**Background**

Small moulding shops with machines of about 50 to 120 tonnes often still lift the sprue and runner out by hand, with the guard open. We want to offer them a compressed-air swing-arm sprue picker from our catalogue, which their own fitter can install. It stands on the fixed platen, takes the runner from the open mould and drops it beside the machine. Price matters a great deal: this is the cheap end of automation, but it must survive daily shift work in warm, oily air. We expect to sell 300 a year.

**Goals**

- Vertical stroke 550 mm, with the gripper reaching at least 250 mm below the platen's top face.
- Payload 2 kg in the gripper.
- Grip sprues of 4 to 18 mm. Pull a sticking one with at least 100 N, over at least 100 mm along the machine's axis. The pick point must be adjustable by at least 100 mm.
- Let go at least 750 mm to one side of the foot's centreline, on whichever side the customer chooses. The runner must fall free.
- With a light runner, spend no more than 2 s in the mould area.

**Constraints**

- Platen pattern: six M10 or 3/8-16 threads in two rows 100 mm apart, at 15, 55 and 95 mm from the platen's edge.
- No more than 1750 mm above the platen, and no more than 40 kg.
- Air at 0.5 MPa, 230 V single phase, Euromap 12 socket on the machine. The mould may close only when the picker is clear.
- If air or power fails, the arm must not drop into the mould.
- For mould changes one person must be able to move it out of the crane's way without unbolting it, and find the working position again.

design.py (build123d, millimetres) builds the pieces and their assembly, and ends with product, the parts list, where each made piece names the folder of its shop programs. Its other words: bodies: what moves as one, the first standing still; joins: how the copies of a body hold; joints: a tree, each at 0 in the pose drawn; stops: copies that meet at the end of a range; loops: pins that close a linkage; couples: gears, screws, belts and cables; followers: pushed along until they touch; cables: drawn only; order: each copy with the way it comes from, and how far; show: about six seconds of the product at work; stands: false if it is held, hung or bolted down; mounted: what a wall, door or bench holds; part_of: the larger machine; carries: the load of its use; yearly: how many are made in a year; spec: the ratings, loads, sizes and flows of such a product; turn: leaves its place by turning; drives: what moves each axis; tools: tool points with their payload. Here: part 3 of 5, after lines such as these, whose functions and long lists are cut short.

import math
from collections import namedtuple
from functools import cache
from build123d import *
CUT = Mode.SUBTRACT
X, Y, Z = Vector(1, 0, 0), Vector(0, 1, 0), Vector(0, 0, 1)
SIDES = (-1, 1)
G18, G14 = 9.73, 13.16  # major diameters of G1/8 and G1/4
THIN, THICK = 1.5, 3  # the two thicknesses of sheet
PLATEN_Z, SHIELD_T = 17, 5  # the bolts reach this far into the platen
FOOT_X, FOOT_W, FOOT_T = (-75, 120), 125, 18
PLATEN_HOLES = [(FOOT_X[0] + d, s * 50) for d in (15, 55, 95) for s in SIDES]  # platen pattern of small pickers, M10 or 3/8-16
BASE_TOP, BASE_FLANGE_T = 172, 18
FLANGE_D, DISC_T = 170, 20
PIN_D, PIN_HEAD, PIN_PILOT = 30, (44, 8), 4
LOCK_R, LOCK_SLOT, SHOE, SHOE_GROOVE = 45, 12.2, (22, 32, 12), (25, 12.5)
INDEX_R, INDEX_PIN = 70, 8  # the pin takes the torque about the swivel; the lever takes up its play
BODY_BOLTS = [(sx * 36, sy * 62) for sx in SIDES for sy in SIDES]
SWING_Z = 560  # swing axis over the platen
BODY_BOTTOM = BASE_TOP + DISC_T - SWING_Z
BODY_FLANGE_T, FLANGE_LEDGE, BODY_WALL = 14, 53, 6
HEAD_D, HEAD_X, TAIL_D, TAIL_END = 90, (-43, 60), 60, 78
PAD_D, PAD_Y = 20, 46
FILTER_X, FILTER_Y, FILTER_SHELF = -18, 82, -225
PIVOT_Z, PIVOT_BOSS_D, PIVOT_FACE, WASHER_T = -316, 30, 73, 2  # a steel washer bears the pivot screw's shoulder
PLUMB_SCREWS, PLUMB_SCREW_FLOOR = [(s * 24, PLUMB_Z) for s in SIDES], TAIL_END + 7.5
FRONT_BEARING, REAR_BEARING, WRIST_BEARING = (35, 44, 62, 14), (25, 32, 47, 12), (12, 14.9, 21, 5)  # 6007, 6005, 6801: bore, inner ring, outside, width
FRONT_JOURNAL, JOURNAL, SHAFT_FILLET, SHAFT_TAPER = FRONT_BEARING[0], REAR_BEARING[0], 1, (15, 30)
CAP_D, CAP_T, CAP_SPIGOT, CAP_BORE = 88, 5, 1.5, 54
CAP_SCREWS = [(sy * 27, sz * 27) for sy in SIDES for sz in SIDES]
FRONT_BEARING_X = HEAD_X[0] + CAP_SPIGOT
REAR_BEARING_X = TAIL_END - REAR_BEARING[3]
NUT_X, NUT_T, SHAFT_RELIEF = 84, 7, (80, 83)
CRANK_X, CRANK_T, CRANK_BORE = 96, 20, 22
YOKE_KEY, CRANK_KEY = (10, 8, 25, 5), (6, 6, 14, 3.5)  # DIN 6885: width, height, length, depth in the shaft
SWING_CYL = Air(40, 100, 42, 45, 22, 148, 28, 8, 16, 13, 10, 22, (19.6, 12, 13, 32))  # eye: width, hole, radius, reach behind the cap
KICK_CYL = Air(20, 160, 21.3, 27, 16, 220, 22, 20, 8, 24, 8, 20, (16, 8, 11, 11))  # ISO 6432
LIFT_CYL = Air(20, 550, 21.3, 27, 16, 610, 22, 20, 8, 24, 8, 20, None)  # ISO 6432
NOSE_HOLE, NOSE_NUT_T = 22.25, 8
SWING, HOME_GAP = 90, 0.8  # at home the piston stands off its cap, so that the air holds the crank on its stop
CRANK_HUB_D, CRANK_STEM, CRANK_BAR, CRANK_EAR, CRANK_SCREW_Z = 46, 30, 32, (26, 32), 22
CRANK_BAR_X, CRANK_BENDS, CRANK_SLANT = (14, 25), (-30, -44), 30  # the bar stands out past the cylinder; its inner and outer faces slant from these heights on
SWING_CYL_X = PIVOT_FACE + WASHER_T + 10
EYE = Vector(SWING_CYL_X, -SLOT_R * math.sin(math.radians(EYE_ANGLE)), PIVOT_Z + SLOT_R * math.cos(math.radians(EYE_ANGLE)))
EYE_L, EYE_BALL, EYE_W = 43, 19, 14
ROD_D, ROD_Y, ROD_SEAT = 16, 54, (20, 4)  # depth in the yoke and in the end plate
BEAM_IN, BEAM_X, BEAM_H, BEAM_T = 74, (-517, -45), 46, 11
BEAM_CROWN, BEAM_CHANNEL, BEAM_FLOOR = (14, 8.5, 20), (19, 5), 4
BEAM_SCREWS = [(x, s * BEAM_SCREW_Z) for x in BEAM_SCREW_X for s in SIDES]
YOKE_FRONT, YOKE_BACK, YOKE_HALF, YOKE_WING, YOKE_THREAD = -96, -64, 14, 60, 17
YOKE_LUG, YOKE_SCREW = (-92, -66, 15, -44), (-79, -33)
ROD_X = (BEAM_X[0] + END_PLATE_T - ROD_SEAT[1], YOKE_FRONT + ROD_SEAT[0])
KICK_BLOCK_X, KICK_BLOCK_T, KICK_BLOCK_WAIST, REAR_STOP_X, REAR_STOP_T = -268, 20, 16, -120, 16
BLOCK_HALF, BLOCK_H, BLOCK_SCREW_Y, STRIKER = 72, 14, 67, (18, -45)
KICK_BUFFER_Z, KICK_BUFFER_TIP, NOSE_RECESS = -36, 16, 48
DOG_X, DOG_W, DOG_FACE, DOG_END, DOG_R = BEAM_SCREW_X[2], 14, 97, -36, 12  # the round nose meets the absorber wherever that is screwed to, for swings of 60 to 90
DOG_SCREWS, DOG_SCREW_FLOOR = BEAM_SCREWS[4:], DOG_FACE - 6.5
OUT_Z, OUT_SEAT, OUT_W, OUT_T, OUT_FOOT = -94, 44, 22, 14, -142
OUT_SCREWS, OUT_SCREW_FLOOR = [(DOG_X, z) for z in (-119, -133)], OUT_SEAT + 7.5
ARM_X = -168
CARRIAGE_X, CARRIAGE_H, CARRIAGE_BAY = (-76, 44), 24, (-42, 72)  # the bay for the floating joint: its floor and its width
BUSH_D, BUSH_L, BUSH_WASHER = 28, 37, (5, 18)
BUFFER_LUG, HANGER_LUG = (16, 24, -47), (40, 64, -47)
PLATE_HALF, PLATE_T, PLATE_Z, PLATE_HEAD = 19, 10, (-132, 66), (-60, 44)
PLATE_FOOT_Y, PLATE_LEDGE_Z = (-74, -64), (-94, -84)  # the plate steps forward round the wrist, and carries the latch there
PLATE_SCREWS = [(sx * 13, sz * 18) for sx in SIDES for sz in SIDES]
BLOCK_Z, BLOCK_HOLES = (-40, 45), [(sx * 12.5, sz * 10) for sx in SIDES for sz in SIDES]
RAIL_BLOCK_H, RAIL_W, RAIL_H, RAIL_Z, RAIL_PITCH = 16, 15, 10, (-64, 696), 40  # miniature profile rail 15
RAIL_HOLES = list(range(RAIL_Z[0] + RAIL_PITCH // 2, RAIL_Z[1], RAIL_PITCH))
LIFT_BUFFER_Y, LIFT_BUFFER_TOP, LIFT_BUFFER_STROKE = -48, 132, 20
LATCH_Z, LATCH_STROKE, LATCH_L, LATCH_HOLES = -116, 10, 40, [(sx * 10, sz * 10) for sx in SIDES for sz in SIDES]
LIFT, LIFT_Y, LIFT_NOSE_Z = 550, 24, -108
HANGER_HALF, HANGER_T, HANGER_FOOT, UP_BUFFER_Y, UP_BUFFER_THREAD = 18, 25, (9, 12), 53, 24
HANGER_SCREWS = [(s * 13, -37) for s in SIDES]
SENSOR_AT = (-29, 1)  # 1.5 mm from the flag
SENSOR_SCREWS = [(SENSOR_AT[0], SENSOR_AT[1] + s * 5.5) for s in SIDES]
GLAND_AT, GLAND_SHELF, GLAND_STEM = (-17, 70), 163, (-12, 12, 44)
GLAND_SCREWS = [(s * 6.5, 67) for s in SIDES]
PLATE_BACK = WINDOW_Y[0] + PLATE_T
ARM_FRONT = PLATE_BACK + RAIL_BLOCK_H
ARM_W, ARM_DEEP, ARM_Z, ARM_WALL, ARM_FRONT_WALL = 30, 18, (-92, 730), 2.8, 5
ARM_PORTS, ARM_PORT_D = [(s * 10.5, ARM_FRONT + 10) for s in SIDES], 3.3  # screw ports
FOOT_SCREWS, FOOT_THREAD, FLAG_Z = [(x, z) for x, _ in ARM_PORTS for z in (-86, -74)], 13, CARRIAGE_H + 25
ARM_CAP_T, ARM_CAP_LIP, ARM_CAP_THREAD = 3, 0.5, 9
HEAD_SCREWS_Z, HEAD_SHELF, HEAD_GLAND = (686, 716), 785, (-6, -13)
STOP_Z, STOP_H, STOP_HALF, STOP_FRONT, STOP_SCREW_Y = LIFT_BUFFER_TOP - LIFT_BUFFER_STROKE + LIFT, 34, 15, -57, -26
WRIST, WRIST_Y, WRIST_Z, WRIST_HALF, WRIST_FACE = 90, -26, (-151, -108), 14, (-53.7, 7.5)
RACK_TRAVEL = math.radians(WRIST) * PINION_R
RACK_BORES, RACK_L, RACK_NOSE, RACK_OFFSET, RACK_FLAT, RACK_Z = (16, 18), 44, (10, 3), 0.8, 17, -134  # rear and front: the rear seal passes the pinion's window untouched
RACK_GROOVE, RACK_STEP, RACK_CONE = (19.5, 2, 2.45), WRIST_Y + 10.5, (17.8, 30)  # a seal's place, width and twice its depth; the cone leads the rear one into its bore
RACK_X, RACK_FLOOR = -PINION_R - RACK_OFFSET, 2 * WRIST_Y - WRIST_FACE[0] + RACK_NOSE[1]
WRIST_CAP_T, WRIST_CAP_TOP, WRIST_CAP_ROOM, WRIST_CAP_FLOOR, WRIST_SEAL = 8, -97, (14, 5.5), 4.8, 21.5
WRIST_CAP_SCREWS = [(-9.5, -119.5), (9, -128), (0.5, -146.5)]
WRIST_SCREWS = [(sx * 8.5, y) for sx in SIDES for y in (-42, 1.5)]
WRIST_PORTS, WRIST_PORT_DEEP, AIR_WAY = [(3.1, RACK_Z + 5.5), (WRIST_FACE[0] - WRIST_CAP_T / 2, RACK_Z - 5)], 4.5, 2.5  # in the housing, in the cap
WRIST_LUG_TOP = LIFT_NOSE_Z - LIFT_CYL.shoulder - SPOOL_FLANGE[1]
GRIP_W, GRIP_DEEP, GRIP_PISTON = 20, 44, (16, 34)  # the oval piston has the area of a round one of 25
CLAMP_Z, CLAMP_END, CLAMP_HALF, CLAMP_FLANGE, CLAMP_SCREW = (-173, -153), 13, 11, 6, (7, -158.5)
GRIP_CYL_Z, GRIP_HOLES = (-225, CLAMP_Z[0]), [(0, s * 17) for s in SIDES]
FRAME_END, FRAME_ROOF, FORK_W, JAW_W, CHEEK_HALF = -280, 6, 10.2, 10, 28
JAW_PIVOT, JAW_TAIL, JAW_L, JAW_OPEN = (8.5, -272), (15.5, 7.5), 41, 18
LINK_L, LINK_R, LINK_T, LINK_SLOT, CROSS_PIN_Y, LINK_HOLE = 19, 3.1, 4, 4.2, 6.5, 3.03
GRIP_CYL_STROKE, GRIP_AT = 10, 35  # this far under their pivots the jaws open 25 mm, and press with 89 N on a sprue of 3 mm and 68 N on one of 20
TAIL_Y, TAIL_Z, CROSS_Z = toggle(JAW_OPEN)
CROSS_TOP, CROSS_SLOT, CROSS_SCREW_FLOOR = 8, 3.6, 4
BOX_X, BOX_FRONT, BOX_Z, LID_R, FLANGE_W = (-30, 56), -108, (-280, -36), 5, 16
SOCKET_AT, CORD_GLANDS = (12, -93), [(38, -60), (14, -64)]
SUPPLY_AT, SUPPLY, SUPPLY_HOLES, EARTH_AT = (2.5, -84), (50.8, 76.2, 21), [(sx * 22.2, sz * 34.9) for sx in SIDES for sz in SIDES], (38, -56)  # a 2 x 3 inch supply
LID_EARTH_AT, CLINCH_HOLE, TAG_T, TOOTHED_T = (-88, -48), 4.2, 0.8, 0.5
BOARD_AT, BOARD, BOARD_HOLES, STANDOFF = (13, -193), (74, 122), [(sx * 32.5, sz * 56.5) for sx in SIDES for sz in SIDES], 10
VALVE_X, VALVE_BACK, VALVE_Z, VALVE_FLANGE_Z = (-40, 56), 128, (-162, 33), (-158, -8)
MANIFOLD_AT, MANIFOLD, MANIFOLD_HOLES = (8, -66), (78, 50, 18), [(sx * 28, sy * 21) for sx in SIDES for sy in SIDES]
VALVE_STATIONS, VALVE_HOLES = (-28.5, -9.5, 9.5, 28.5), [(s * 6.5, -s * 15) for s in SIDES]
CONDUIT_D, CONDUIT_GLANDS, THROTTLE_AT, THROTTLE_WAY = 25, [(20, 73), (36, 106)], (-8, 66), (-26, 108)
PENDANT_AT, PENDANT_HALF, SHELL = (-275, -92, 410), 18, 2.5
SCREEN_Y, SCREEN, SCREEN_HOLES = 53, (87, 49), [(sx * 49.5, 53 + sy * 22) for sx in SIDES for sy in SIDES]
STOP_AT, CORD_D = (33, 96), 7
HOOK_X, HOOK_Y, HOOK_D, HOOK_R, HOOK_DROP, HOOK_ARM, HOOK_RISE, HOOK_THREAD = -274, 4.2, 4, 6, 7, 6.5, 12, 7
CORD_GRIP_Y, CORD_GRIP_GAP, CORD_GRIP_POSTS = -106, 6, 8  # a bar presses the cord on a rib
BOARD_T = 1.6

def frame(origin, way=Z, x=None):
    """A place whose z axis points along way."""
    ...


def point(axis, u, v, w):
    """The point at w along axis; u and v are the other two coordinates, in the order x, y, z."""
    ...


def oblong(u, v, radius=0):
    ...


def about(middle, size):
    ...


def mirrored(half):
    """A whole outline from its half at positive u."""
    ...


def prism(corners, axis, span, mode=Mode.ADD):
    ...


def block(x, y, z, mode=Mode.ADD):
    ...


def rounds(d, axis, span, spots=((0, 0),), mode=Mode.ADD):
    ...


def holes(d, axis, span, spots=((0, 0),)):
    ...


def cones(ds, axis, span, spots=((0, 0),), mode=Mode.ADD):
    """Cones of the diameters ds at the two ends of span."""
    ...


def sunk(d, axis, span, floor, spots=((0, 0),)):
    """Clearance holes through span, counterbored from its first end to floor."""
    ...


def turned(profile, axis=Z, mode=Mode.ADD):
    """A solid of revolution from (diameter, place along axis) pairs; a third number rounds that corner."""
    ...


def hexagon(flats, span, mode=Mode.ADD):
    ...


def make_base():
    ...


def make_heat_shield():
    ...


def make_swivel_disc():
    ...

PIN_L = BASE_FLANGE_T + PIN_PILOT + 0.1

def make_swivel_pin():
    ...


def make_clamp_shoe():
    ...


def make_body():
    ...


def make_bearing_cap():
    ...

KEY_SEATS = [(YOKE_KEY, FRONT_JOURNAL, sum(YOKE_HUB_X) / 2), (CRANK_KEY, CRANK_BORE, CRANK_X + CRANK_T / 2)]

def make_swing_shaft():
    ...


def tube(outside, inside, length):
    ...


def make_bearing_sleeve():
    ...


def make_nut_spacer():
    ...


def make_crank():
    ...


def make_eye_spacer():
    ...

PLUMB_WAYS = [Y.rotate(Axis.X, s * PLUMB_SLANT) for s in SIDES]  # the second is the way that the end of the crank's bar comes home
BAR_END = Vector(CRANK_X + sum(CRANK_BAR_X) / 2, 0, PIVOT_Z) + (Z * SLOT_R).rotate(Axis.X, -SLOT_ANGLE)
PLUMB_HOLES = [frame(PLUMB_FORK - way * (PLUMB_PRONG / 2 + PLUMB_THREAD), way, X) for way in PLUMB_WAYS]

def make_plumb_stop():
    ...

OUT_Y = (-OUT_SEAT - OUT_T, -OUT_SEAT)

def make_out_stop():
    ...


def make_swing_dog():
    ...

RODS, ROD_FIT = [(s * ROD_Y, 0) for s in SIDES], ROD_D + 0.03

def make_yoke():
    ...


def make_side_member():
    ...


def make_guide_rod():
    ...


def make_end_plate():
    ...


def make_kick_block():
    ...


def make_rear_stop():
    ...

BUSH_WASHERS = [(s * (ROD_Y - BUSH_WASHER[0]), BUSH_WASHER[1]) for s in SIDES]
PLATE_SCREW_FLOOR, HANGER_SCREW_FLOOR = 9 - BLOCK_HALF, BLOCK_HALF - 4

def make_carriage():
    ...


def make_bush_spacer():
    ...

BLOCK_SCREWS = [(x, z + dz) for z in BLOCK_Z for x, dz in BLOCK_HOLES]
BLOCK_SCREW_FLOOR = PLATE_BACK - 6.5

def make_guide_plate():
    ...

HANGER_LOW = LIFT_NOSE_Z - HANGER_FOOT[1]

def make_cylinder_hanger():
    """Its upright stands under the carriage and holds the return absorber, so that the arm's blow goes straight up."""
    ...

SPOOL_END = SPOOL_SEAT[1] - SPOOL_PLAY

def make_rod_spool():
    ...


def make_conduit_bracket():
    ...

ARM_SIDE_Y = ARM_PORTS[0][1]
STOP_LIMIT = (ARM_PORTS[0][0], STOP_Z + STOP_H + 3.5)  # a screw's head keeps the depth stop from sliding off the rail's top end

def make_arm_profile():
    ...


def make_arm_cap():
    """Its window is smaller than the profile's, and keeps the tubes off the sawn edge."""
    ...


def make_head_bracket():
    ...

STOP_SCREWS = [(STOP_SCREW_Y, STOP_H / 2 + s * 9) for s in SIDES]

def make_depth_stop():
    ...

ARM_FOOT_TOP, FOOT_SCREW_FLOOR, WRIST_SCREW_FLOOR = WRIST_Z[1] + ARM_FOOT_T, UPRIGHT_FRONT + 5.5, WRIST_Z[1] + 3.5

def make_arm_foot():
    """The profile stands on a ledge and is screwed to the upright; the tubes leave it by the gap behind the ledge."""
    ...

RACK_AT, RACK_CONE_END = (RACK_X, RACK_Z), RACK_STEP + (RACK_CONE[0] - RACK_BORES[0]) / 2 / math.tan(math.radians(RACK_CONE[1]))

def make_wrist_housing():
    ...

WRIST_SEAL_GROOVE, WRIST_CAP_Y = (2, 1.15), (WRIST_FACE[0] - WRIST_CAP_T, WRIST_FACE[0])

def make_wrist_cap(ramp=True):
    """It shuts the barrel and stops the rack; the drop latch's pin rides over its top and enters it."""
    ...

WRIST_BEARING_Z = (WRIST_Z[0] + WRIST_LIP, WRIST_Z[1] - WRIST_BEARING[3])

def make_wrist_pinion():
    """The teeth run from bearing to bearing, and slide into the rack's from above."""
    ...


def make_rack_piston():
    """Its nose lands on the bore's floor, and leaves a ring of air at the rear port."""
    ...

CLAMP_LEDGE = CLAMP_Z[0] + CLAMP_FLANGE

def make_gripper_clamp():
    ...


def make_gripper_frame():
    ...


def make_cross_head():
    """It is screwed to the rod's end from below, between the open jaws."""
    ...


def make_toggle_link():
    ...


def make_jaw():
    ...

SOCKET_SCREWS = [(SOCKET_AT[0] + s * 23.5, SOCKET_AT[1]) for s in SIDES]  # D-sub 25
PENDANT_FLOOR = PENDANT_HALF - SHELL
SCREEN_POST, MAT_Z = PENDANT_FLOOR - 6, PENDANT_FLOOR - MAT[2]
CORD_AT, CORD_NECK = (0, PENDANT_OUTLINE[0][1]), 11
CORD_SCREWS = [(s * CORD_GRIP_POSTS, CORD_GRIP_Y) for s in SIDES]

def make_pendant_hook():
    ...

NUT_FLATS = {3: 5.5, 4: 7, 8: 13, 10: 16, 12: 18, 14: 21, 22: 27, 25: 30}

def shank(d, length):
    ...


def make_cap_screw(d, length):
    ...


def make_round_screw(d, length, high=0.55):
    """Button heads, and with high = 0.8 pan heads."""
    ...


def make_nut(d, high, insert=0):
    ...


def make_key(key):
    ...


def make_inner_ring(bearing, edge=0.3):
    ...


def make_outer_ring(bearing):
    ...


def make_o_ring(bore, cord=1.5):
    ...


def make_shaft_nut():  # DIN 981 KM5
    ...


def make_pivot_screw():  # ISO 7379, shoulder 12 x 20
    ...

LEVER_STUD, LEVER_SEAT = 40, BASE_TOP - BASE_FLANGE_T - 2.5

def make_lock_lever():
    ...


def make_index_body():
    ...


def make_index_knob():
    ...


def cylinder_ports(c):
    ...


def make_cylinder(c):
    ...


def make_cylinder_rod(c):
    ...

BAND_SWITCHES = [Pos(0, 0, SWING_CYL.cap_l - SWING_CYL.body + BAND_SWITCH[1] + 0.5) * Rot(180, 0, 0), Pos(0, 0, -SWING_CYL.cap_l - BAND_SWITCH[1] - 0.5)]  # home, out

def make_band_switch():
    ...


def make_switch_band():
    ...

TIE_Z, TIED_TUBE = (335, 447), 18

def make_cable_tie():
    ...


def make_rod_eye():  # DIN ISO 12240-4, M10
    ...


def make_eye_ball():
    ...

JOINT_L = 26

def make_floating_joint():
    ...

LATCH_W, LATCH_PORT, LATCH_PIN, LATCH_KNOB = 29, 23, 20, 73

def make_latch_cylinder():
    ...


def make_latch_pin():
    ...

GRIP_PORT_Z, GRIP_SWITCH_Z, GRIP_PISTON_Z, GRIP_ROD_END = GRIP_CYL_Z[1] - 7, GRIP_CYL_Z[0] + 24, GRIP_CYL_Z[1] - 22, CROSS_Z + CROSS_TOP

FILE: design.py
GRIP_ROD, GRIP_THREADS = 8, [(GRIP_CYL_Z[0], GRIP_CYL_Z[0] + 8), (GRIP_CYL_Z[1], GRIP_CYL_Z[1] - 8)]


def grip_piston(play=0):
    wide, long = (size - play for size in GRIP_PISTON)
    return oblong(about(0, wide), about(0, long), wide / 2)


def make_grip_cylinder():
    with BuildPart() as body:
        prism(oblong(about(0, GRIP_W), about(0, GRIP_DEEP), 1.5), Z, GRIP_CYL_Z)
        prism(grip_piston(), Z, (GRIP_PISTON_Z - GRIP_CYL_STROKE, GRIP_PISTON_Z + 6), CUT)
        holes(GRIP_ROD + 0.04, Z, (GRIP_CYL_Z[0], GRIP_PISTON_Z))
        for span in GRIP_THREADS:
            holes(4, Z, span, GRIP_HOLES)
        holes(5, X, (GRIP_W / 2 - 4.5, GRIP_W), [(-4, GRIP_PORT_Z)])
    return body.part


def make_grip_rod():
    with BuildPart() as rod:
        prism(grip_piston(0.06), Z, (GRIP_PISTON_Z, GRIP_PISTON_Z + 6))
        rounds(GRIP_ROD, Z, (GRIP_ROD_END, GRIP_PISTON_Z))
        holes(3, Z, (GRIP_ROD_END, GRIP_ROD_END + 8))
    return rod.part


def make_grip_switch():
    with BuildPart() as switch:
        block((GRIP_W / 2, GRIP_W / 2 + 4), (6, 12), about(GRIP_SWITCH_Z, 22))
    return switch.part


# Shock absorbers and guides

KICK_BUFFER_X = (KICK_BLOCK_X + KICK_BLOCK_T - ARM_X, REAR_STOP_X - ARM_X)
LIFT_BUFFER_Z, UP_BUFFER_Z = (PLATE_HEAD[1] - 12, LIFT_BUFFER_TOP - LIFT_BUFFER_STROKE - 12), (WRIST_LUG_TOP, WRIST_LUG_TOP + 80)


def make_kick_buffer():
    # double-ended; both plungers spring out 12 mm when they leave their strikers, and are drawn pressed in
    (left, right), tip = KICK_BUFFER_X, KICK_BUFFER_TIP
    with BuildPart() as buffer:
        rounds(14, X, (left + tip, right - tip))
        rounds(5, X, KICK_BUFFER_X)
        for span in ((left, left + tip - 4), (right - tip + 4, right)):
            rounds(11.5, X, span)
    return buffer.part


def make_lift_buffer():
    with BuildPart() as body:
        rounds(14, Z, LIFT_BUFFER_Z)
        holes(4.04, Z, LIFT_BUFFER_Z)
    return body.part


def make_buffer_plunger():
    with BuildPart() as plunger:
        rounds(12, Z, (LIFT_BUFFER_TOP - 12, LIFT_BUFFER_TOP))
        fillet(plunger.edges().sort_by(Axis.Z)[-1], 2)
        rounds(4, Z, (LIFT_BUFFER_Z[1] - 20, LIFT_BUFFER_TOP - 12))
    return plunger.part


def make_up_buffer():
    # its plunger springs out 20 mm when the wrist leaves it, and is drawn pressed in
    with BuildPart() as buffer:
        rounds(12, Z, (UP_BUFFER_Z[0], UP_BUFFER_Z[0] + 8))
        rounds(14, Z, (UP_BUFFER_Z[0] + 8, UP_BUFFER_Z[1]))
    return buffer.part


PLUMB_BUFFER_THREAD = (8, 75)


def make_plumb_buffer():
    # its plunger springs out 12 mm when the crank leaves it, and is drawn pressed in
    with BuildPart() as buffer:
        rounds(12, Z, (0, PLUMB_BUFFER_THREAD[0]))
        rounds(14, Z, PLUMB_BUFFER_THREAD)
    return buffer.part


RAIL_TOP = ARM_FRONT - RAIL_H
RAIL_SEAT, RAIL_BLOCK = RAIL_TOP + 4.5, (32, 12, 42)


def rail_section(play=0):
    half, waist = RAIL_W / 2 + play, 6.3 + play
    return mirrored([(half, RAIL_TOP - play), (half, RAIL_TOP + 1.5), (waist, RAIL_TOP + 2.5), (waist, RAIL_TOP + 3.7), (half, RAIL_TOP + 4.7), (half, ARM_FRONT)])


def make_rail():
    spots = [(0, z) for z in RAIL_HOLES]
    with BuildPart() as rail:
        prism(rail_section(), Z, RAIL_Z)
        sunk(3, Y, (RAIL_TOP, ARM_FRONT), RAIL_SEAT, spots)
    return rail.part


def make_rail_block():
    with BuildPart() as carriage:
        block(about(0, RAIL_BLOCK[0]), (PLATE_BACK, PLATE_BACK + RAIL_BLOCK[1]), about(0, RAIL_BLOCK[2]))
        prism(rail_section(0.03), Z, about(0, RAIL_BLOCK[2]), CUT)
        holes(3, Y, (PLATE_BACK, PLATE_BACK + 4), BLOCK_HOLES)
    return carriage.part


def make_ball_bush():
    with BuildPart() as bush:
        rounds(BUSH_D, Z, (0, BUSH_L))
        chamfer(bush.edges().filter_by(GeomType.CIRCLE), 0.4)
        holes(ROD_D + 0.04, Z, (0, BUSH_L))
    return bush.part


# Air fittings: the thread points to -z, and an elbow's socket to +x and by its slant upwards

Fitting = namedtuple("Fitting", "thread tube high elbow needle branch slant", defaults=(True, 0, 0, 0))
CONTROLLER, SLANT_ELBOW, THROTTLE = Fitting(G18, 6, 9, needle=25), Fitting(5, 4, 6.5, slant=45), Fitting(10, 4, 14, needle=30)
LOW_ELBOW, HIGH_ELBOW = Fitting(G18, 6, 10), Fitting(G18, 6, 23)
LOW_TEE, HIGH_TEE = (elbow._replace(branch=4) for elbow in (LOW_ELBOW, HIGH_ELBOW))
GRIP_VALVE_ELBOW, LONG_SMALL_ELBOW, LATCH_FEED = Fitting(G18, 4, 10), Fitting(5, 4, 18), Fitting(G18, 4, 15, False)
FEED_ELBOW, FEED_SOCKET = Fitting(G14, 8, 12), Fitting(G18, 8, 20, False)
CHECK_VALVE, PILOT = CONTROLLER._replace(needle=35), Fitting(G18, 4, 19)


def thread_length(f):
    return 3.5 if f.thread < 6 else 5


def socket_reach(f):
    return 9 + 1.5 * f.tube


def knee(f):
    """An elbow's corner, with z along its socket."""
    return Pos(0, 0, f.high) * Rot(0, 90 - f.slant, 0)


@cache
def make_fitting(f):
    d = f.tube + 5
    with BuildPart() as fitting:
        rounds(f.thread, Z, (-thread_length(f), 0))
        hexagon(max(d, round(f.thread) + 2), (0, 3))
        rounds(d, Z, (3, f.high + (2 if f.slant else d / 2 + 0.5 if f.elbow else 0)))
        if f.elbow:
            with Locations(knee(f) * Pos(0, 0, socket_reach(f) / 2)):
                Cylinder((d - 0.5) / 2, socket_reach(f))
                Cylinder(f.tube / 2, socket_reach(f), mode=CUT)
        if f.branch:
            back = (-socket_reach(f._replace(tube=f.branch)), 0)
            rounds(f.branch + 4.5, X, (back[0], -f.tube / 2), [(0, f.high)])
            holes(f.branch, X, back, [(0, f.high)])
        holes(f.thread / 2 if f.elbow else f.tube, Z, (0, f.high))
        holes(f.thread / 2, Z, (-thread_length(f), 0))
        if f.needle:
            rounds(4, Z, (f.high + d / 2, f.needle))
            rounds(8, Z, (f.needle - 4, f.needle))
    return fitting.part


def pilot_socket(f, s):
    """A further socket, square to the first, towards s along y."""
    rounds(f.tube + 4.5, Y, (s * f.tube / 2, s * socket_reach(f)), [(0, f.high)])
    holes(f.tube, Y, (0, s * socket_reach(f)), [(0, f.high)])


def make_latch_elbow():
    with BuildPart() as elbow:
        add(make_fitting(LONG_SMALL_ELBOW))
        pilot_socket(LONG_SMALL_ELBOW, 1)
    return elbow.part


def make_check_valve():
    # a speed controller with a check valve, which the pilot air holds open; a button lets the trapped air out
    with BuildPart() as valve:
        add(make_fitting(CHECK_VALVE))
        rounds(14, Z, about(PILOT.high, 10))
        rounds(6, Y, (0, 12), [(0, PILOT.high)])
        pilot_socket(PILOT, -1)
    return valve.part


def make_vent_controller():
    # a speed controller with a throttled button that vents the cylinder's side
    with BuildPart() as controller:
        add(make_fitting(CONTROLLER))
        rounds(5, X, (-9.5, -4), [(0, CONTROLLER.high)])
    return controller.part


def make_throttle():
    """A bulkhead needle valve: one socket under the panel, one above it."""
    with BuildPart() as throttle:
        add(make_fitting(THROTTLE))
        rounds(THROTTLE.thread, Z, (-14, -thread_length(THROTTLE)))
        holes(THROTTLE.tube, Z, (-14, 0))
    return throttle.part


def make_port_stopper(length):
    """A sintered silencer, or with a short length a blanking plug; G1/8."""
    with BuildPart() as stopper:
        turned([(0, length), (8, length), (11, 3), (G18, 3), (G18, -5), (0, -5)])
        hexagon(12, (0, 3))
    return stopper.part


VALVE, VALVE_PORTS, COIL_L = (18, 60, 27), (-8, 8), 46
MANIFOLD_PORTS, MANIFOLD_SEAT = (-18, -2, 14), 13  # exhaust, feed and exhaust, open at both ends
VALVE_THREADS = [(x + dx, dy) for x in VALVE_STATIONS for dx, dy in VALVE_HOLES]


def make_manifold():
    wide, long, high = MANIFOLD
    with BuildPart() as bar:
        block(about(0, wide), about(0, long), (0, high))
        sunk(3, Z, (high, 0), MANIFOLD_SEAT, MANIFOLD_HOLES)
        holes(3, Z, (high - 7, high), VALVE_THREADS)
        for s in SIDES:
            holes(G18, Y, (s * (long / 2 - 6), s * long / 2), [(x, high / 2) for x in MANIFOLD_PORTS])
    return bar.part


def make_valve(coils):
    wide, long, high = VALVE
    with BuildPart() as valve:
        block(about(0, wide), about(0, long), (0, high))
        for s in coils:
            prism(oblong(about(0, wide - 1), (3, high - 2), 3), Y, sorted((s * long / 2, s * (long / 2 + COIL_L))))
        holes(3.2, Z, (0, high), VALVE_HOLES)
        holes(G18, Z, (high - 6, high), [(0, y) for y in VALVE_PORTS])
    return valve.part


FILTER_W, FILTER_PORT_Z = 40, -20


def make_filter():
    """Filter, regulator and pressure switch with display; its neck stands in the bracket's hole."""
    with BuildPart() as unit:
        turned([(0, 40), (21, 40), (24, 37), (24, 14), (28, 14), (28, -FILTER_W), (36, -FILTER_W), (36, -88), (24, -100), (10, -100), (10, -110), (0, -110)])
        prism(oblong(about(0, FILTER_W), about(0, FILTER_W), 5), Z, (-FILTER_W, 0))
        rounds(12, Y, (0, 26), [(0, FILTER_PORT_Z - 3)])
        block(about(0, 30), (26, 42), about(FILTER_PORT_Z - 3, 30))
        for s in SIDES:
            holes(G14, X, (s * (FILTER_W / 2 - 8), s * FILTER_W), [(0, FILTER_PORT_Z)])
    return unit.part

NIPPLE_HEX, DUMP_COIL_END = 6, 54


def make_nipple():
    with BuildPart() as nipple:
        rounds(G14, Z, (-7, NIPPLE_HEX + 7))
        hexagon(17, (0, NIPPLE_HEX))
        holes(8, Z, (-7, NIPPLE_HEX + 7))
    return nipple.part


def make_dump_valve():
    """It stands in line with the filter, its coil towards +y and its silencer downwards"""
    body = about(0, FILTER_W)
    with BuildPart() as valve:
        prism(oblong(body, body, 4), Z, body)
        prism(oblong(about(0, 22), about(0, 28), 3), Y, (body[1], DUMP_COIL_END))
        cones((16, 12), Z, (body[0], body[0] - 26))
        for s in SIDES:
            holes(G14, X, (s * (body[1] - 8), s * body[1]))
    return valve.part


GLAND_HIGH = 22


def make_conduit_gland():
    with BuildPart() as gland:
        turned([(20, -10), (CONDUIT_D, -10), (CONDUIT_D, 0), (29, 0), (29, GLAND_HIGH), (CONDUIT_D + 0.2, GLAND_HIGH), (CONDUIT_D + 0.2, 6), (20, 6)])
        hexagon(NUT_FLATS[25], (0, 5))
        holes(20, Z, (0, 6))
    return gland.part


def make_conduit_nut():
    with BuildPart() as nut:
        hexagon(NUT_FLATS[25], (0, 5))
        holes(CONDUIT_D, Z, (0, 5))
    return nut.part


# Electric units: the panel's face is at z = 0

SENSOR, SENSOR_SEAT = (17, 19, 40), 6


def make_arm_sensor():
    with BuildPart() as sensor:
        prism(oblong(about(0, SENSOR[0]), about(0, SENSOR[1]), 1.5), Z, (0, SENSOR[2]))
        sunk(3, Z, (SENSOR[2], 0), SENSOR_SEAT, [(x - SENSOR_AT[0], y - SENSOR_AT[1]) for x, y in SENSOR_SCREWS])
    return sensor.part


SUPPLY_HEADERS, HEADER_HIGH = [(8, 33), (-8, -33)], 11  # mains in, 24 V out


def make_power_supply():
    wide, long, high = SUPPLY
    with BuildPart() as supply:
        block(about(0, wide), about(0, long), (0, BOARD_T))
        block(about(0, wide - 4), about(0, long - 22), (BOARD_T, high))  # transformer, capacitors and heat sinks
        for x, y in SUPPLY_HEADERS:
            block(about(x, 14), about(y, 8), (BOARD_T, HEADER_HIGH))
        holes(3.3, Z, (0, BOARD_T), SUPPLY_HOLES)
    return supply.part


def make_switch_housing():
    with BuildPart() as housing:
        block(about(0, 25), about(0, 31), (0, 2.2))
        block(about(0, 21.9), about(0, 28.4), (-17, 0))
        for s in SIDES:
            prism([(s * 14, -THIN), (s * 14.7, -THIN), (s * 14, -7)], X, about(0, 8))  # snap barbs
        for y in (0, 10):
            for s in SIDES:
                block(about(s * 5.5, 6.3), about(y, 0.8), (-26, -17))
        block(about(0, 19), about(0, 25), (-2, 2.2), CUT)
    return housing.part


def make_switch_rocker():
    with BuildPart() as rocker:
        prism([(-12.4, -2), (12.4, -2), (12.4, 3), (0, 3.6), (-12.4, 6.4)], X, about(0, 18.8))
    return rocker.part


def make_panel_barrel(d, head, length):
    """The threaded body of a fuse holder, lamp or button; head is its diameter and height."""
    with BuildPart() as barrel:
        turned([(0, head[1]), (head[0] - 1, head[1]), (head[0], head[1] - 0.5), (head[0], 0), (d, 0), (d, -length), (0, -length)])
    return barrel.part


def make_dome(d, span, neck):
    with BuildPart() as dome:
        rounds(d, Z, (span[0] + neck, span[1]))
        fillet(dome.edges().sort_by(Axis.Z)[-1], (span[1] - span[0] - neck) / 2)
        rounds(0.6 * d, Z, (span[0], span[1] - 1))
    return dome.part


def make_alarm_lamp():
    with BuildPart() as lamp:
        add(make_panel_barrel(12, (17, 2), 24))
        add(make_dome(16, (1, 7), 0))
    return lamp.part


def make_mains_plug():  # CEE 7/7
    with BuildPart() as plug:
        turned([(0, 0), (10, 0), (13, 18), (24, 26), (36, 42), (36, 60), (0, 60)], X)
        rounds(4.8, X, (60, 79), [(s * 9.5, 0) for s in SIDES])
    return plug.part


def make_press_plug():  # Euromap 12: 32 poles in a size 32A hood
    with BuildPart() as plug:
        prism(oblong(about(0, 56), about(0, 36), 6), X, (22, 98))
        rounds(22, X, (0, 22))
    return plug.part


def make_cord_gland():
    with BuildPart() as gland:
        turned([(7, -8), (12, -8), (12, 5.5), (16.7, 5.5), (16.7, 16), (12, 22), (7, 22)])
        hexagon(15, (0, 3.5))
        holes(7, Z, (0, 3.5))
    return gland.part


def make_earth_tag():
    with BuildPart() as tag:
        rounds(8, Z, (0, TAG_T))
        block(about(0, 4), (-14, 0), (0, TAG_T))
        block(about(0, 4), (-14, -8), (0, 3.8))
        holes(4.3, Z, (0, TAG_T))
    return tag.part


def make_pendant_socket():  # D-sub 25, IEC 60807
    with BuildPart() as socket:
        prism(oblong(about(0, 53), about(0, 12.5), 1), Z, (0, 1))
        prism(oblong(about(0, 38), about(0, 8), 2), Z, (-THIN - 6, 7))
        holes(3.1, Z, (0, 1), [(x - SOCKET_AT[0], 0) for x, _ in SOCKET_SCREWS])
    return socket.part


PLUG_HALF, PLUG_EAR, PLUG_END, LOCK_HIGH = 29, -20, -54, 4
THUMB_SCREW_L, THUMB_THREAD, THUMB_GRIP = 17.5, 5, (6.5, 38)


def make_screw_lock():
    with BuildPart() as lock:
        turned([(0, 0), *shank(3, 6)])
        hexagon(4.75, (0, LOCK_HIGH))
        holes(3, Z, (0.4, LOCK_HIGH))
    return lock.part


def make_pendant_plug():
    with BuildPart() as hood:
        prism(mirrored([(PLUG_HALF, -THIN - LOCK_HIGH, 1), (PLUG_HALF, PLUG_EAR, 1.5), (19, PLUG_EAR), (13, -32, 12), (12, -47, 3), (6.5, -49, 1), (6, PLUG_END, 1)]), Y, about(0, 16))
        holes(3.2, Z, (PLUG_EAR, 0), [(x - SOCKET_AT[0], 0) for x, _ in SOCKET_SCREWS])
        prism(oblong(about(0, 40), about(0, 10), 3), Z, (-THIN - LOCK_HIGH, -THIN - 0.5))
        prism(oblong(about(0, 37.96), about(0, 7.96), 2), Z, (-THIN - 6, 0), CUT)
    return hood.part


def make_thumb_screw():
    d, long = THUMB_GRIP
    with BuildPart() as screw:
        turned([(0, long), (d - 1, long), (d, long - 0.5), (d, 0), *shank(3, THUMB_SCREW_L)])
    return screw.part


def make_display():
    with BuildPart() as module:
        block(about(0, 104), about(SCREEN_Y, 54), (SCREEN_POST - BOARD_T, SCREEN_POST))
        block(about(0, SCREEN[0] + 3), about(SCREEN_Y, SCREEN[1] + 3), (SCREEN_POST, PENDANT_FLOOR - 0.2))
        holes(2.5, Z, (0, SCREEN_POST), SCREEN_HOLES)
    return module.part


BOOT_L = 24


def make_cord_boot():
    with BuildPart() as boot:
        turned([(CORD_D, -SHELL - 3), (14, -SHELL - 3), (14, -SHELL - 0.5), (CORD_NECK, -SHELL - 0.5), (CORD_NECK, 0), (14, 0), (9, BOOT_L), (CORD_D, BOOT_L)])
    return boot.part


def make_cord_grip():
    with BuildPart() as bar:
        prism(oblong(about(0, 2 * CORD_GRIP_POSTS + 7), about(0, 7), 3.5), Z, (0, THICK))
        holes(3.2, Z, (0, THICK), [(x, 0) for x, _ in CORD_SCREWS])
    return bar.part


# Where the groups stand

PLATEN = Pos(0, 0, PLATEN_Z)
HEAD, DISC, PENDANT = PLATEN * Pos(0, 0, SWING_Z), PLATEN * Pos(0, 0, BASE_TOP), PLATEN * Pos(*PENDANT_AT) * Rot(90, 0, 0)
ARM, GRIP = HEAD * Pos(ARM_X, 0, 0), HEAD * Pos(ARM_X, WRIST_Y, 0)
CORD_ENDS = [Pos(190, y, 18) for y in (-95, -150)]
PIVOT = Vector(SWING_CYL_X, 0, PIVOT_Z)
SWING_WAY = (EYE - PIVOT).normalized()
SWING_CYLINDER = HEAD * frame(PIVOT + SWING_WAY * (SWING_CYL.body + SWING_CYL.eye[3]), SWING_WAY, X)
KICK_CYLINDER, LIFT_CYLINDER = HEAD * frame((KICK_BLOCK_X, 0, 0), X, Y), ARM * frame((0, LIFT_Y, LIFT_NOSE_Z), -Z, -Y)
LATCH = ARM * frame((0, PLATE_FOOT_Y[0], LATCH_Z), -Y, X)
RACK = ARM * frame((RACK_X, WRIST_Y - RACK_TRAVEL / 2, RACK_Z), Z, -Y)
FINGERS = [GRIP * Rot(0, 0, 180), GRIP]
TRAY_Y, LID = -PAD_Y - THIN, HEAD * frame((0, BOX_FRONT, 0), -Y, X)
TRAY, SOCKET = HEAD * frame((0, TRAY_Y, 0), -Y, X), HEAD * Pos(*SOCKET_AT, BOX_Z[0] + THIN)
EARTH_STUDS = [TRAY * Pos(*EARTH_AT), HEAD * frame((BOX_X[1] - THIN, *LID_EARTH_AT), -X, -Y)]
EARTH_TAGS = [EARTH_STUDS[k] * Pos(0, 0, TOOTHED_T + under) for k, under in ((0, 0), (0, TAG_T + 3.2), (1, 0))]  # the cord's core, the links, the lid
RELAY_BOARD, POWER_SUPPLY = (TRAY * Pos(*at, STANDOFF - THIN) for at in (BOARD_AT, SUPPLY_AT))
VALVE_BANK = HEAD * frame((MANIFOLD_AT[0], PAD_Y + THICK, MANIFOLD_AT[1]), Y, X)
VALVES = [VALVE_BANK * Pos(x, 0, MANIFOLD[2]) for x in VALVE_STATIONS]  # grip, kick, lift, swing
FILTER = HEAD * Pos(FILTER_X, FILTER_Y, FILTER_SHELF)
DUMP = FILTER * Pos(FILTER_W + NIPPLE_HEX, 0, FILTER_PORT_Z)
HOOK = HEAD * Pos(HOOK_X, -BEAM_IN - HOOK_Y, -BEAM_H / 2)


def places(axis, level, spots=((0, 0),), way=1, x=None):
    """Places at level along axis, with their z along it, or with way = -1 against it."""
    return [frame(point(axis, *spot, level), axis * way, x) for spot in spots]


def on_ports(place, c, ways):
    return [place * frame((0, c.cap / 2, z), Y, way) for z, way in zip(cylinder_ports(c), ways)]


SWING_PORTS, KICK_PORTS, LIFT_PORTS = on_ports(SWING_CYLINDER, SWING_CYL, (-Z, Z)), on_ports(KICK_CYLINDER, KICK_CYL, (-Z, Z)), on_ports(LIFT_CYLINDER, LIFT_CYL, (-Z, Z))
LOW_PORTS, HIGH_PORTS = ([valve * frame((0, y * s, VALVE[2]), Z, -Y * s) for valve, s in zip(VALVES, (1, 1, 1, -1))] for y in VALVE_PORTS)
SWING_TEES = [LOW_PORTS[3] * Rot(0, 0, 45), HIGH_PORTS[3]]
BANK_OUTLETS, BANK_PORTS = ([VALVE_BANK * frame((x, s * MANIFOLD[1] / 2, MANIFOLD[2] / 2), Y * s, X) for x in MANIFOLD_PORTS] for s in SIDES)
LATCH_ELBOW = LATCH * frame((-LATCH_W / 2, 0, LATCH_PORT), -X, Y)
PILOT_ENDS = LATCH_ELBOW * Rot(0, 0, 90), LIFT_PORTS[0] * Rot(0, 0, -90)
FILTER_PORTS = [at * frame((s * FILTER_W / 2, 0, 0), X * s, Z * s) for at, s in zip((FILTER * Pos(0, 0, FILTER_PORT_Z), DUMP), SIDES)]  # into the filter, out of the dump valve
WRIST_ELBOWS = [ARM * at for at in places(X, WRIST_HALF, WRIST_PORTS, x=-Z)]
GRIP_ELBOW, WRIST_THROTTLE = GRIP * frame((GRIP_W / 2, -4, GRIP_PORT_Z), X, Z), HEAD * frame((*THROTTLE_AT, VALVE_Z[1]), Z, -X)
GLANDS = [*[HEAD * Pos(*at, VALVE_Z[1]) for at in CONDUIT_GLANDS], ARM * Pos(*GLAND_AT, GLAND_SHELF), ARM * Pos(*HEAD_GLAND, HEAD_SHELF)]

if __name__ == "__main__":
    assembly = Compound(children=[
        PLATEN * make_base(),  # Base-1
        PLATEN * make_heat_shield(),  # Heat shield-1
        *[PLATEN * at * make_cap_screw(10, 40) for at in places(Z, SHIELD_T + FOOT_T, PLATEN_HOLES)],  # Platen bolt
        DISC * Pos(LOCK_R, 0, DISC_T - SHOE_GROOVE[1]) * make_clamp_shoe(),  # Clamp shoe-1
        PLATEN * Pos(LOCK_R, 0, LEVER_SEAT) * tube(24, 13, 2.5),  # Lever washer-1
        PLATEN * frame((LOCK_R, 0, LEVER_SEAT), -Z, X) * make_lock_lever(),  # Lock lever-1
        DISC * make_swivel_disc(),  # Swivel disc-1
        DISC * Pos(0, 0, PIN_PILOT - PIN_L) * make_swivel_pin(),  # Swivel pin-1
        DISC * Pos(0, 0, DISC_T - 10.5) * make_cap_screw(10, 30),  # Swivel screw-1
        DISC * Pos(-INDEX_R, 0, DISC_T) * make_index_body(),  # Index plunger-1
        DISC * Pos(-INDEX_R, 0, DISC_T) * make_index_knob(),  # Index knob-1
        HEAD * make_body(),  # Body-1
        *[HEAD * at * make_cap_screw(8, 30) for at in places(Z, BODY_BOTTOM + BODY_FLANGE_T - 1, BODY_BOLTS)],  # Body screw
        HEAD * frame((FRONT_BEARING_X, 0, 0), X) * make_outer_ring(FRONT_BEARING),  # Front bearing outer ring-1
        HEAD * frame((FRONT_BEARING_X, 0, 0), X) * make_inner_ring(FRONT_BEARING, SHAFT_FILLET),  # Front bearing inner ring-1
        HEAD * frame((REAR_BEARING_X, 0, 0), X) * make_outer_ring(REAR_BEARING),  # Rear bearing outer ring-1
        HEAD * frame((REAR_BEARING_X, 0, 0), X) * make_inner_ring(REAR_BEARING),  # Rear bearing inner ring-1
        HEAD * frame((HEAD_X[0], 0, 0), X, Y) * make_bearing_cap(),  # Bearing cap-1
        *[HEAD * at * make_cap_screw(5, 12) for at in places(X, HEAD_X[0] - CAP_T, CAP_SCREWS, -1)],  # Bearing cap screw
        HEAD * make_swing_shaft(),  # Swing shaft-1
        HEAD * frame((REAR_BEARING_X, 0, 0), -X) * make_bearing_sleeve(),  # Bearing sleeve-1
        HEAD * frame((TAIL_END, 0, 0), X) * make_nut_spacer(),  # Nut spacer-1
        HEAD * frame((NUT_X, 0, 0), X) * make_shaft_nut(),  # Shaft nut-1
        HEAD * frame((KEY_SEATS[0][2], FRONT_JOURNAL / 2 - YOKE_KEY[3], 0), Y, X) * make_key(YOKE_KEY),  # Yoke key-1
        HEAD * frame((KEY_SEATS[1][2], CRANK_BORE / 2 - CRANK_KEY[3], 0), Y, X) * make_key(CRANK_KEY),  # Crank key-1
        HEAD * Pos(CRANK_X, 0, 0) * make_crank(),  # Crank-1
        HEAD * frame((CRANK_X + CRANK_T / 2, -CRANK_EAR[0] / 2, CRANK_SCREW_Z), -Y) * make_cap_screw(6, 25),  # Crank screw-1
        HEAD * make_plumb_stop(),  # Plumb stop-1
        *[HEAD * at * make_cap_screw(8, 25) for at in places(X, PLUMB_SCREW_FLOOR, PLUMB_SCREWS)],  # Plumb stop screw
        HEAD * frame(BAR_END + PLUMB_WAYS[1] * (CRANK_BAR / 2), PLUMB_WAYS[1], X) * make_plumb_buffer(),  # Swing shock absorber-1
        HEAD * PLUMB_HOLES[1] * Pos(0, 0, -7) * make_nut(14, 7),  # Plumb nut-1
        HEAD * make_out_stop(),  # Out stop-1
        *[HEAD * at * make_cap_screw(6, 20) for at in places(Y, -OUT_SCREW_FLOOR, OUT_SCREWS, -1)],  # Out stop screw
        HEAD * frame((DOG_X, DOG_END, OUT_Z), -Y, Z) * make_plumb_buffer(),  # Swing shock absorber-2
        HEAD * frame((DOG_X, OUT_Y[0], OUT_Z), -Y, Z) * make_nut(14, 7),  # Out stop nut-1
        HEAD * frame((PIVOT_FACE, 0, PIVOT_Z), X) * tube(20, 10.5, WASHER_T),  # Pivot washer-1
        HEAD * frame((PIVOT_FACE + WASHER_T, 0, PIVOT_Z), X) * make_pivot_screw(),  # Pivot screw-1
        SWING_CYLINDER * make_cylinder(SWING_CYL),  # Swing cylinder-1
        SWING_CYLINDER * Pos(0, 0, HOME_GAP) * make_cylinder_rod(SWING_CYL),  # Swing rod-1
        *[SWING_CYLINDER * at * make_band_switch() for at in BAND_SWITCHES],  # Swing switch
        *[SWING_CYLINDER * at * make_switch_band() for at in BAND_SWITCHES],  # Switch band
        HEAD * frame(EYE, SWING_WAY, X) * Pos(0, 0, -EYE_L - 5) * make_nut(10, 5),  # Swing rod nut-1
        HEAD * frame(EYE, SWING_WAY, X) * make_rod_eye(),  # Rod eye-1
        HEAD * Pos(EYE) * make_eye_ball(),  # Rod eye ball-1
        HEAD * frame(EYE - X * (EYE_W / 2), -X) * make_cap_screw(10, 60),  # Eye screw-1
        HEAD * frame(EYE + X * (EYE_W / 2), X) * make_eye_spacer(),  # Eye spacer-1
        HEAD * frame((CRANK_X + CRANK_BAR_X[1], EYE.Y, EYE.Z), X) * tube(20, 10.5, WASHER_T),  # Eye washer-1
        HEAD * frame((CRANK_X + CRANK_BAR_X[1] + WASHER_T, EYE.Y, EYE.Z), X) * make_nut(10, 8.4, 3),  # Eye nut-1
        *[at * make_vent_controller() for at in SWING_PORTS],  # Swing speed controller
        *[at * make_fitting(CONTROLLER) for at in KICK_PORTS + LIFT_PORTS[1:]],  # Speed controller
        LIFT_PORTS[0] * make_check_valve(),  # Lift check valve-1
        HEAD * make_yoke(),  # Yoke-1
        HEAD * frame((YOKE_SCREW[0], 1 - YOKE_LUG[2], YOKE_SCREW[1]), -Y) * make_cap_screw(8, 30),  # Yoke screw-1
        *[HEAD * at * make_guide_rod() for at in places(X, ROD_X[0], RODS)],  # Guide rod
        *[HEAD * at * make_cap_screw(6, 20) for at in places(X, YOKE_BACK - 2, RODS)],  # Rod screw
        HEAD * Pos(BEAM_X[0], 0, 0) * make_end_plate(),  # End plate-1
        *[HEAD * at * make_cap_screw(6, 16) for at in places(X, BEAM_X[0] + 6.5, RODS, -1)],  # End plate screw
        *[HEAD * Rot(turn, 0, 0) * Pos(0, BEAM_IN, 0) * make_side_member() for turn in (180, 0)],  # Side member
        *[HEAD * at * make_cap_screw(6, 16) for s, row in zip(SIDES, (BEAM_SCREWS, BEAM_SCREWS[:4])) for at in places(Y, s * (BEAM_IN + BEAM_FLOOR), row, s)],  # Beam screw
        HEAD * make_swing_dog(),  # Swing dog-1
        *[HEAD * at * make_cap_screw(6, 30) for at in places(Y, DOG_SCREW_FLOOR, DOG_SCREWS)],  # Swing dog screw
        HOOK * make_pendant_hook(),  # Pendant hook-1
        HEAD * Pos(REAR_STOP_X, 0, 0) * make_rear_stop(),  # Rear stop-1
        *[HEAD * at * make_cap_screw(5, 25) for at in places(Z, BLOCK_H, [(REAR_STOP_X + REAR_STOP_T / 2, s * BLOCK_SCREW_Y) for s in SIDES])],  # Rear stop screw
        HEAD * Pos(KICK_BLOCK_X, 0, 0) * make_kick_block(),  # Kick block-1
        *[HEAD * at * make_cap_screw(5, 25) for at in places(Z, BLOCK_H, [(KICK_BLOCK_X + KICK_BLOCK_T / 2, s * BLOCK_SCREW_Y) for s in SIDES])],  # Kick block screw
        KICK_CYLINDER * make_cylinder(KICK_CYL),  # Kick cylinder-1
        KICK_CYLINDER * make_cylinder_rod(KICK_CYL),  # Kick rod-1
        *[at * Pos(0, 0, c.nose_l - NOSE_NUT_T) * make_nut(c.nose, NOSE_NUT_T) for at, c in ((KICK_CYLINDER, KICK_CYL), (LIFT_CYLINDER, LIFT_CYL))],  # Nose nut
        ARM * frame((CARRIAGE_BAY[0] - JOINT_L, 0, 0), -X) * make_nut(8, 4),  # Kick rod nut-1
        ARM * frame((CARRIAGE_BAY[0], 0, 0), -X) * make_floating_joint(),  # Floating joint-1
        ARM * make_carriage(),  # Carriage-1
        *[ARM * at * make_ball_bush() for x, s in zip(CARRIAGE_X, SIDES) for at in places(X, x, RODS, -s)],  # Ball bush
        *[ARM * at * make_bush_spacer() for at in places(X, CARRIAGE_X[0] + BUSH_L, RODS)],  # Bush spacer
        *[ARM * at * tube(12, 4.3, 1) for x, s in zip(CARRIAGE_X, SIDES) for at in places(X, x, BUSH_WASHERS, s)],  # Bush washer
        *[ARM * at * make_round_screw(4, 8) for x, s in zip(CARRIAGE_X, SIDES) for at in places(X, x + s, BUSH_WASHERS, s)],  # Bush screw
        ARM * Pos(0, -ROD_Y, KICK_BUFFER_Z) * make_kick_buffer(),  # Kick shock absorber-1
        ARM * frame((BUFFER_LUG[0] / 2, -ROD_Y, KICK_BUFFER_Z), X, Y) * make_nut(14, 7),  # Shock absorber nut-1
        ARM * make_guide_plate(),  # Guide plate-1
        *[ARM * at * make_cap_screw(5, 35) for at in places(Y, PLATE_SCREW_FLOOR, PLATE_SCREWS, -1)],  # Guide plate screw
        *[ARM * Pos(0, 0, z) * make_rail_block() for z in BLOCK_Z],  # Rail block
        *[ARM * at * make_cap_screw(3, 10) for at in places(Y, BLOCK_SCREW_FLOOR, BLOCK_SCREWS, -1)],  # Rail block screw
        ARM * Pos(0, LIFT_BUFFER_Y, 0) * make_lift_buffer(),  # Lift shock absorber-1
        ARM * Pos(0, LIFT_BUFFER_Y, 0) * make_buffer_plunger(),  # Shock absorber plunger-1
        ARM * Pos(0, LIFT_BUFFER_Y, PLATE_Z[1]) * make_nut(14, 7),  # Shock absorber nut-2
        LATCH * make_latch_cylinder(),  # Latch cylinder-1
        LATCH * make_latch_pin(),  # Latch pin-1
        *[LATCH * at * make_cap_screw(4, 50) for at in places(Z, LATCH_L, LATCH_HOLES)],  # Latch screw
        LATCH_ELBOW * make_latch_elbow(),  # Latch elbow-1
        *[at * make_fitting(SLANT_ELBOW) for at in (*WRIST_ELBOWS, GRIP_ELBOW)],  # Wrist elbow
        ARM * make_cylinder_hanger(),  # Cylinder hanger-1
        *[ARM * at * make_cap_screw(5, 16) for at in places(Y, HANGER_SCREW_FLOOR, HANGER_SCREWS)],  # Hanger screw
        LIFT_CYLINDER * make_cylinder(LIFT_CYL),  # Lift cylinder-1
        LIFT_CYLINDER * make_cylinder_rod(LIFT_CYL),  # Lift rod-1
        *[ARM * frame((0, LIFT_Y, z), Z, -X) * make_cable_tie() for z in TIE_Z],  # Cable tie
        ARM * Pos(0, LIFT_Y, 0) * make_rod_spool(),  # Rod spool-1
        ARM * Pos(0, LIFT_Y, SPOOL_END - 1.6) * tube(16, 8.4, 1.6),  # Lift rod washer-1
        ARM * Pos(0, LIFT_Y, SPOOL_END - 1.6 - 4) * make_nut(8, 4),  # Lift rod nut-1
        ARM * Pos(0, UP_BUFFER_Y, 0) * make_up_buffer(),  # Return shock absorber-1
        ARM * Pos(0, UP_BUFFER_Y, HANGER_LOW - 7) * make_nut(14, 7),  # Return absorber nut-1
        ARM * Pos(*SENSOR_AT, CARRIAGE_H) * make_arm_sensor(),  # Arm sensor-1
        *[ARM * at * make_cap_screw(3, 12) for at in places(Z, CARRIAGE_H + SENSOR_SEAT, SENSOR_SCREWS)],  # Sensor screw
        ARM * make_conduit_bracket(),  # Conduit bracket-1
        *[ARM * at * make_cap_screw(4, 10) for at in places(Z, CARRIAGE_H + THICK, GLAND_SCREWS)],  # Conduit bracket screw
        *[at * make_conduit_gland() for at in GLANDS],  # Conduit gland
        *[at * Pos(0, 0, -THICK - 5) * make_conduit_nut() for at in GLANDS],  # Conduit nut
        ARM * make_arm_profile(),  # Arm profile-1
        ARM * Pos(0, 0, ARM_Z[1]) * make_arm_cap(),  # Arm cap-1
        *[ARM * at * make_cap_screw(4, 10) for at in places(Z, ARM_Z[1] + ARM_CAP_T, ARM_PORTS)],  # Arm cap screw
        ARM * make_rail(),  # Rail-1
        *[ARM * at * make_cap_screw(3, 10) for at in places(Y, RAIL_SEAT, [(0, z) for z in RAIL_HOLES], -1)],  # Rail screw
        ARM * frame((-ARM_W / 2, ARM_SIDE_Y, FLAG_Z), -X) * make_cap_screw(4, 8),  # Sensor flag-1

        ARM * Pos(0, 0, STOP_Z) * make_depth_stop(),  # Depth stop-1
        *[ARM * Pos(0, 0, STOP_Z) * at * make_cap_screw(6, 25) for at in places(X, -STOP_HALF, STOP_SCREWS, -1)],  # Depth stop screw
        ARM * frame((STOP_LIMIT[0], ARM_FRONT, STOP_LIMIT[1]), -Y) * make_cap_screw(4, 6),  # Limit screw-1
        ARM * make_head_bracket(),  # Head bracket-1
        *[ARM * at * make_cap_screw(4, 10) for at in places(X, ARM_W / 2 + THICK, [(ARM_SIDE_Y, z) for z in HEAD_SCREWS_Z])],  # Head bracket screw
        ARM * make_arm_foot(),  # Arm foot-1
        *[ARM * at * make_cap_screw(5, 20) for at in places(Y, FOOT_SCREW_FLOOR, FOOT_SCREWS, -1)],  # Foot screw
        ARM * make_wrist_housing(),  # Wrist housing-1
        *[ARM * at * make_cap_screw(4, 12) for at in places(Z, WRIST_SCREW_FLOOR, WRIST_SCREWS)],  # Wrist screw
        *[GRIP * Pos(0, 0, z) * make_outer_ring(WRIST_BEARING) for z in WRIST_BEARING_Z],  # Wrist bearing outer ring
        *[GRIP * Pos(0, 0, z) * make_inner_ring(WRIST_BEARING) for z in WRIST_BEARING_Z],  # Wrist bearing inner ring
        GRIP * make_wrist_pinion(),  # Wrist pinion-1
        RACK * make_rack_piston(),  # Rack piston-1
        RACK * frame((-RACK_GROOVE[0], 0, 0), X) * make_o_ring(13),  # Rear piston seal-1
        RACK * frame((RACK_GROOVE[0], 0, 0), X) * make_o_ring(15),  # Front piston seal-1
        ARM * make_wrist_cap(),  # Wrist cap-1
        ARM * frame(point(Y, *RACK_AT, WRIST_FACE[0] - WRIST_SEAL_GROOVE[1] / 2), Y) * make_o_ring(20),  # Cap seal-1
        *[ARM * at * make_cap_screw(3, 10) for at in places(Y, WRIST_FACE[0] - WRIST_CAP_FLOOR, WRIST_CAP_SCREWS, -1)],  # Wrist cap screw
        GRIP * make_gripper_clamp(),  # Gripper clamp-1
        GRIP * frame((CLAMP_SCREW[0], -CLAMP_HALF, CLAMP_SCREW[1]), -Y) * make_cap_screw(4, 20),  # Gripper clamp screw-1
        GRIP * make_grip_cylinder(),  # Grip cylinder-1
        GRIP * make_grip_rod(),  # Grip rod-1
        GRIP * make_grip_switch(),  # Grip switch-1
        *[GRIP * at * make_cap_screw(4, 12) for at in places(Z, CLAMP_LEDGE, GRIP_HOLES)],  # Grip cylinder screw
        GRIP * make_gripper_frame(),  # Gripper frame-1
        *[GRIP * at * make_cap_screw(4, 12) for at in places(Z, GRIP_CYL_Z[0] - FRAME_ROOF, GRIP_HOLES, -1)],  # Gripper frame screw
        GRIP * Pos(0, 0, CROSS_Z) * make_cross_head(),  # Cross head-1
        GRIP * frame((0, 0, CROSS_Z + CROSS_SCREW_FLOOR), -Z) * make_cap_screw(3, 10),  # Cross head screw-1
        *[side * frame((-LINK_T / 2, CROSS_PIN_Y, CROSS_Z), X, (0, TAIL_Y - CROSS_PIN_Y, TAIL_Z - CROSS_Z)) * make_toggle_link() for side in FINGERS],  # Toggle link
        *[side * Pos(0, *JAW_PIVOT) * Rot(JAW_OPEN, 0, 0) * make_jaw() for side in FINGERS],  # Jaw
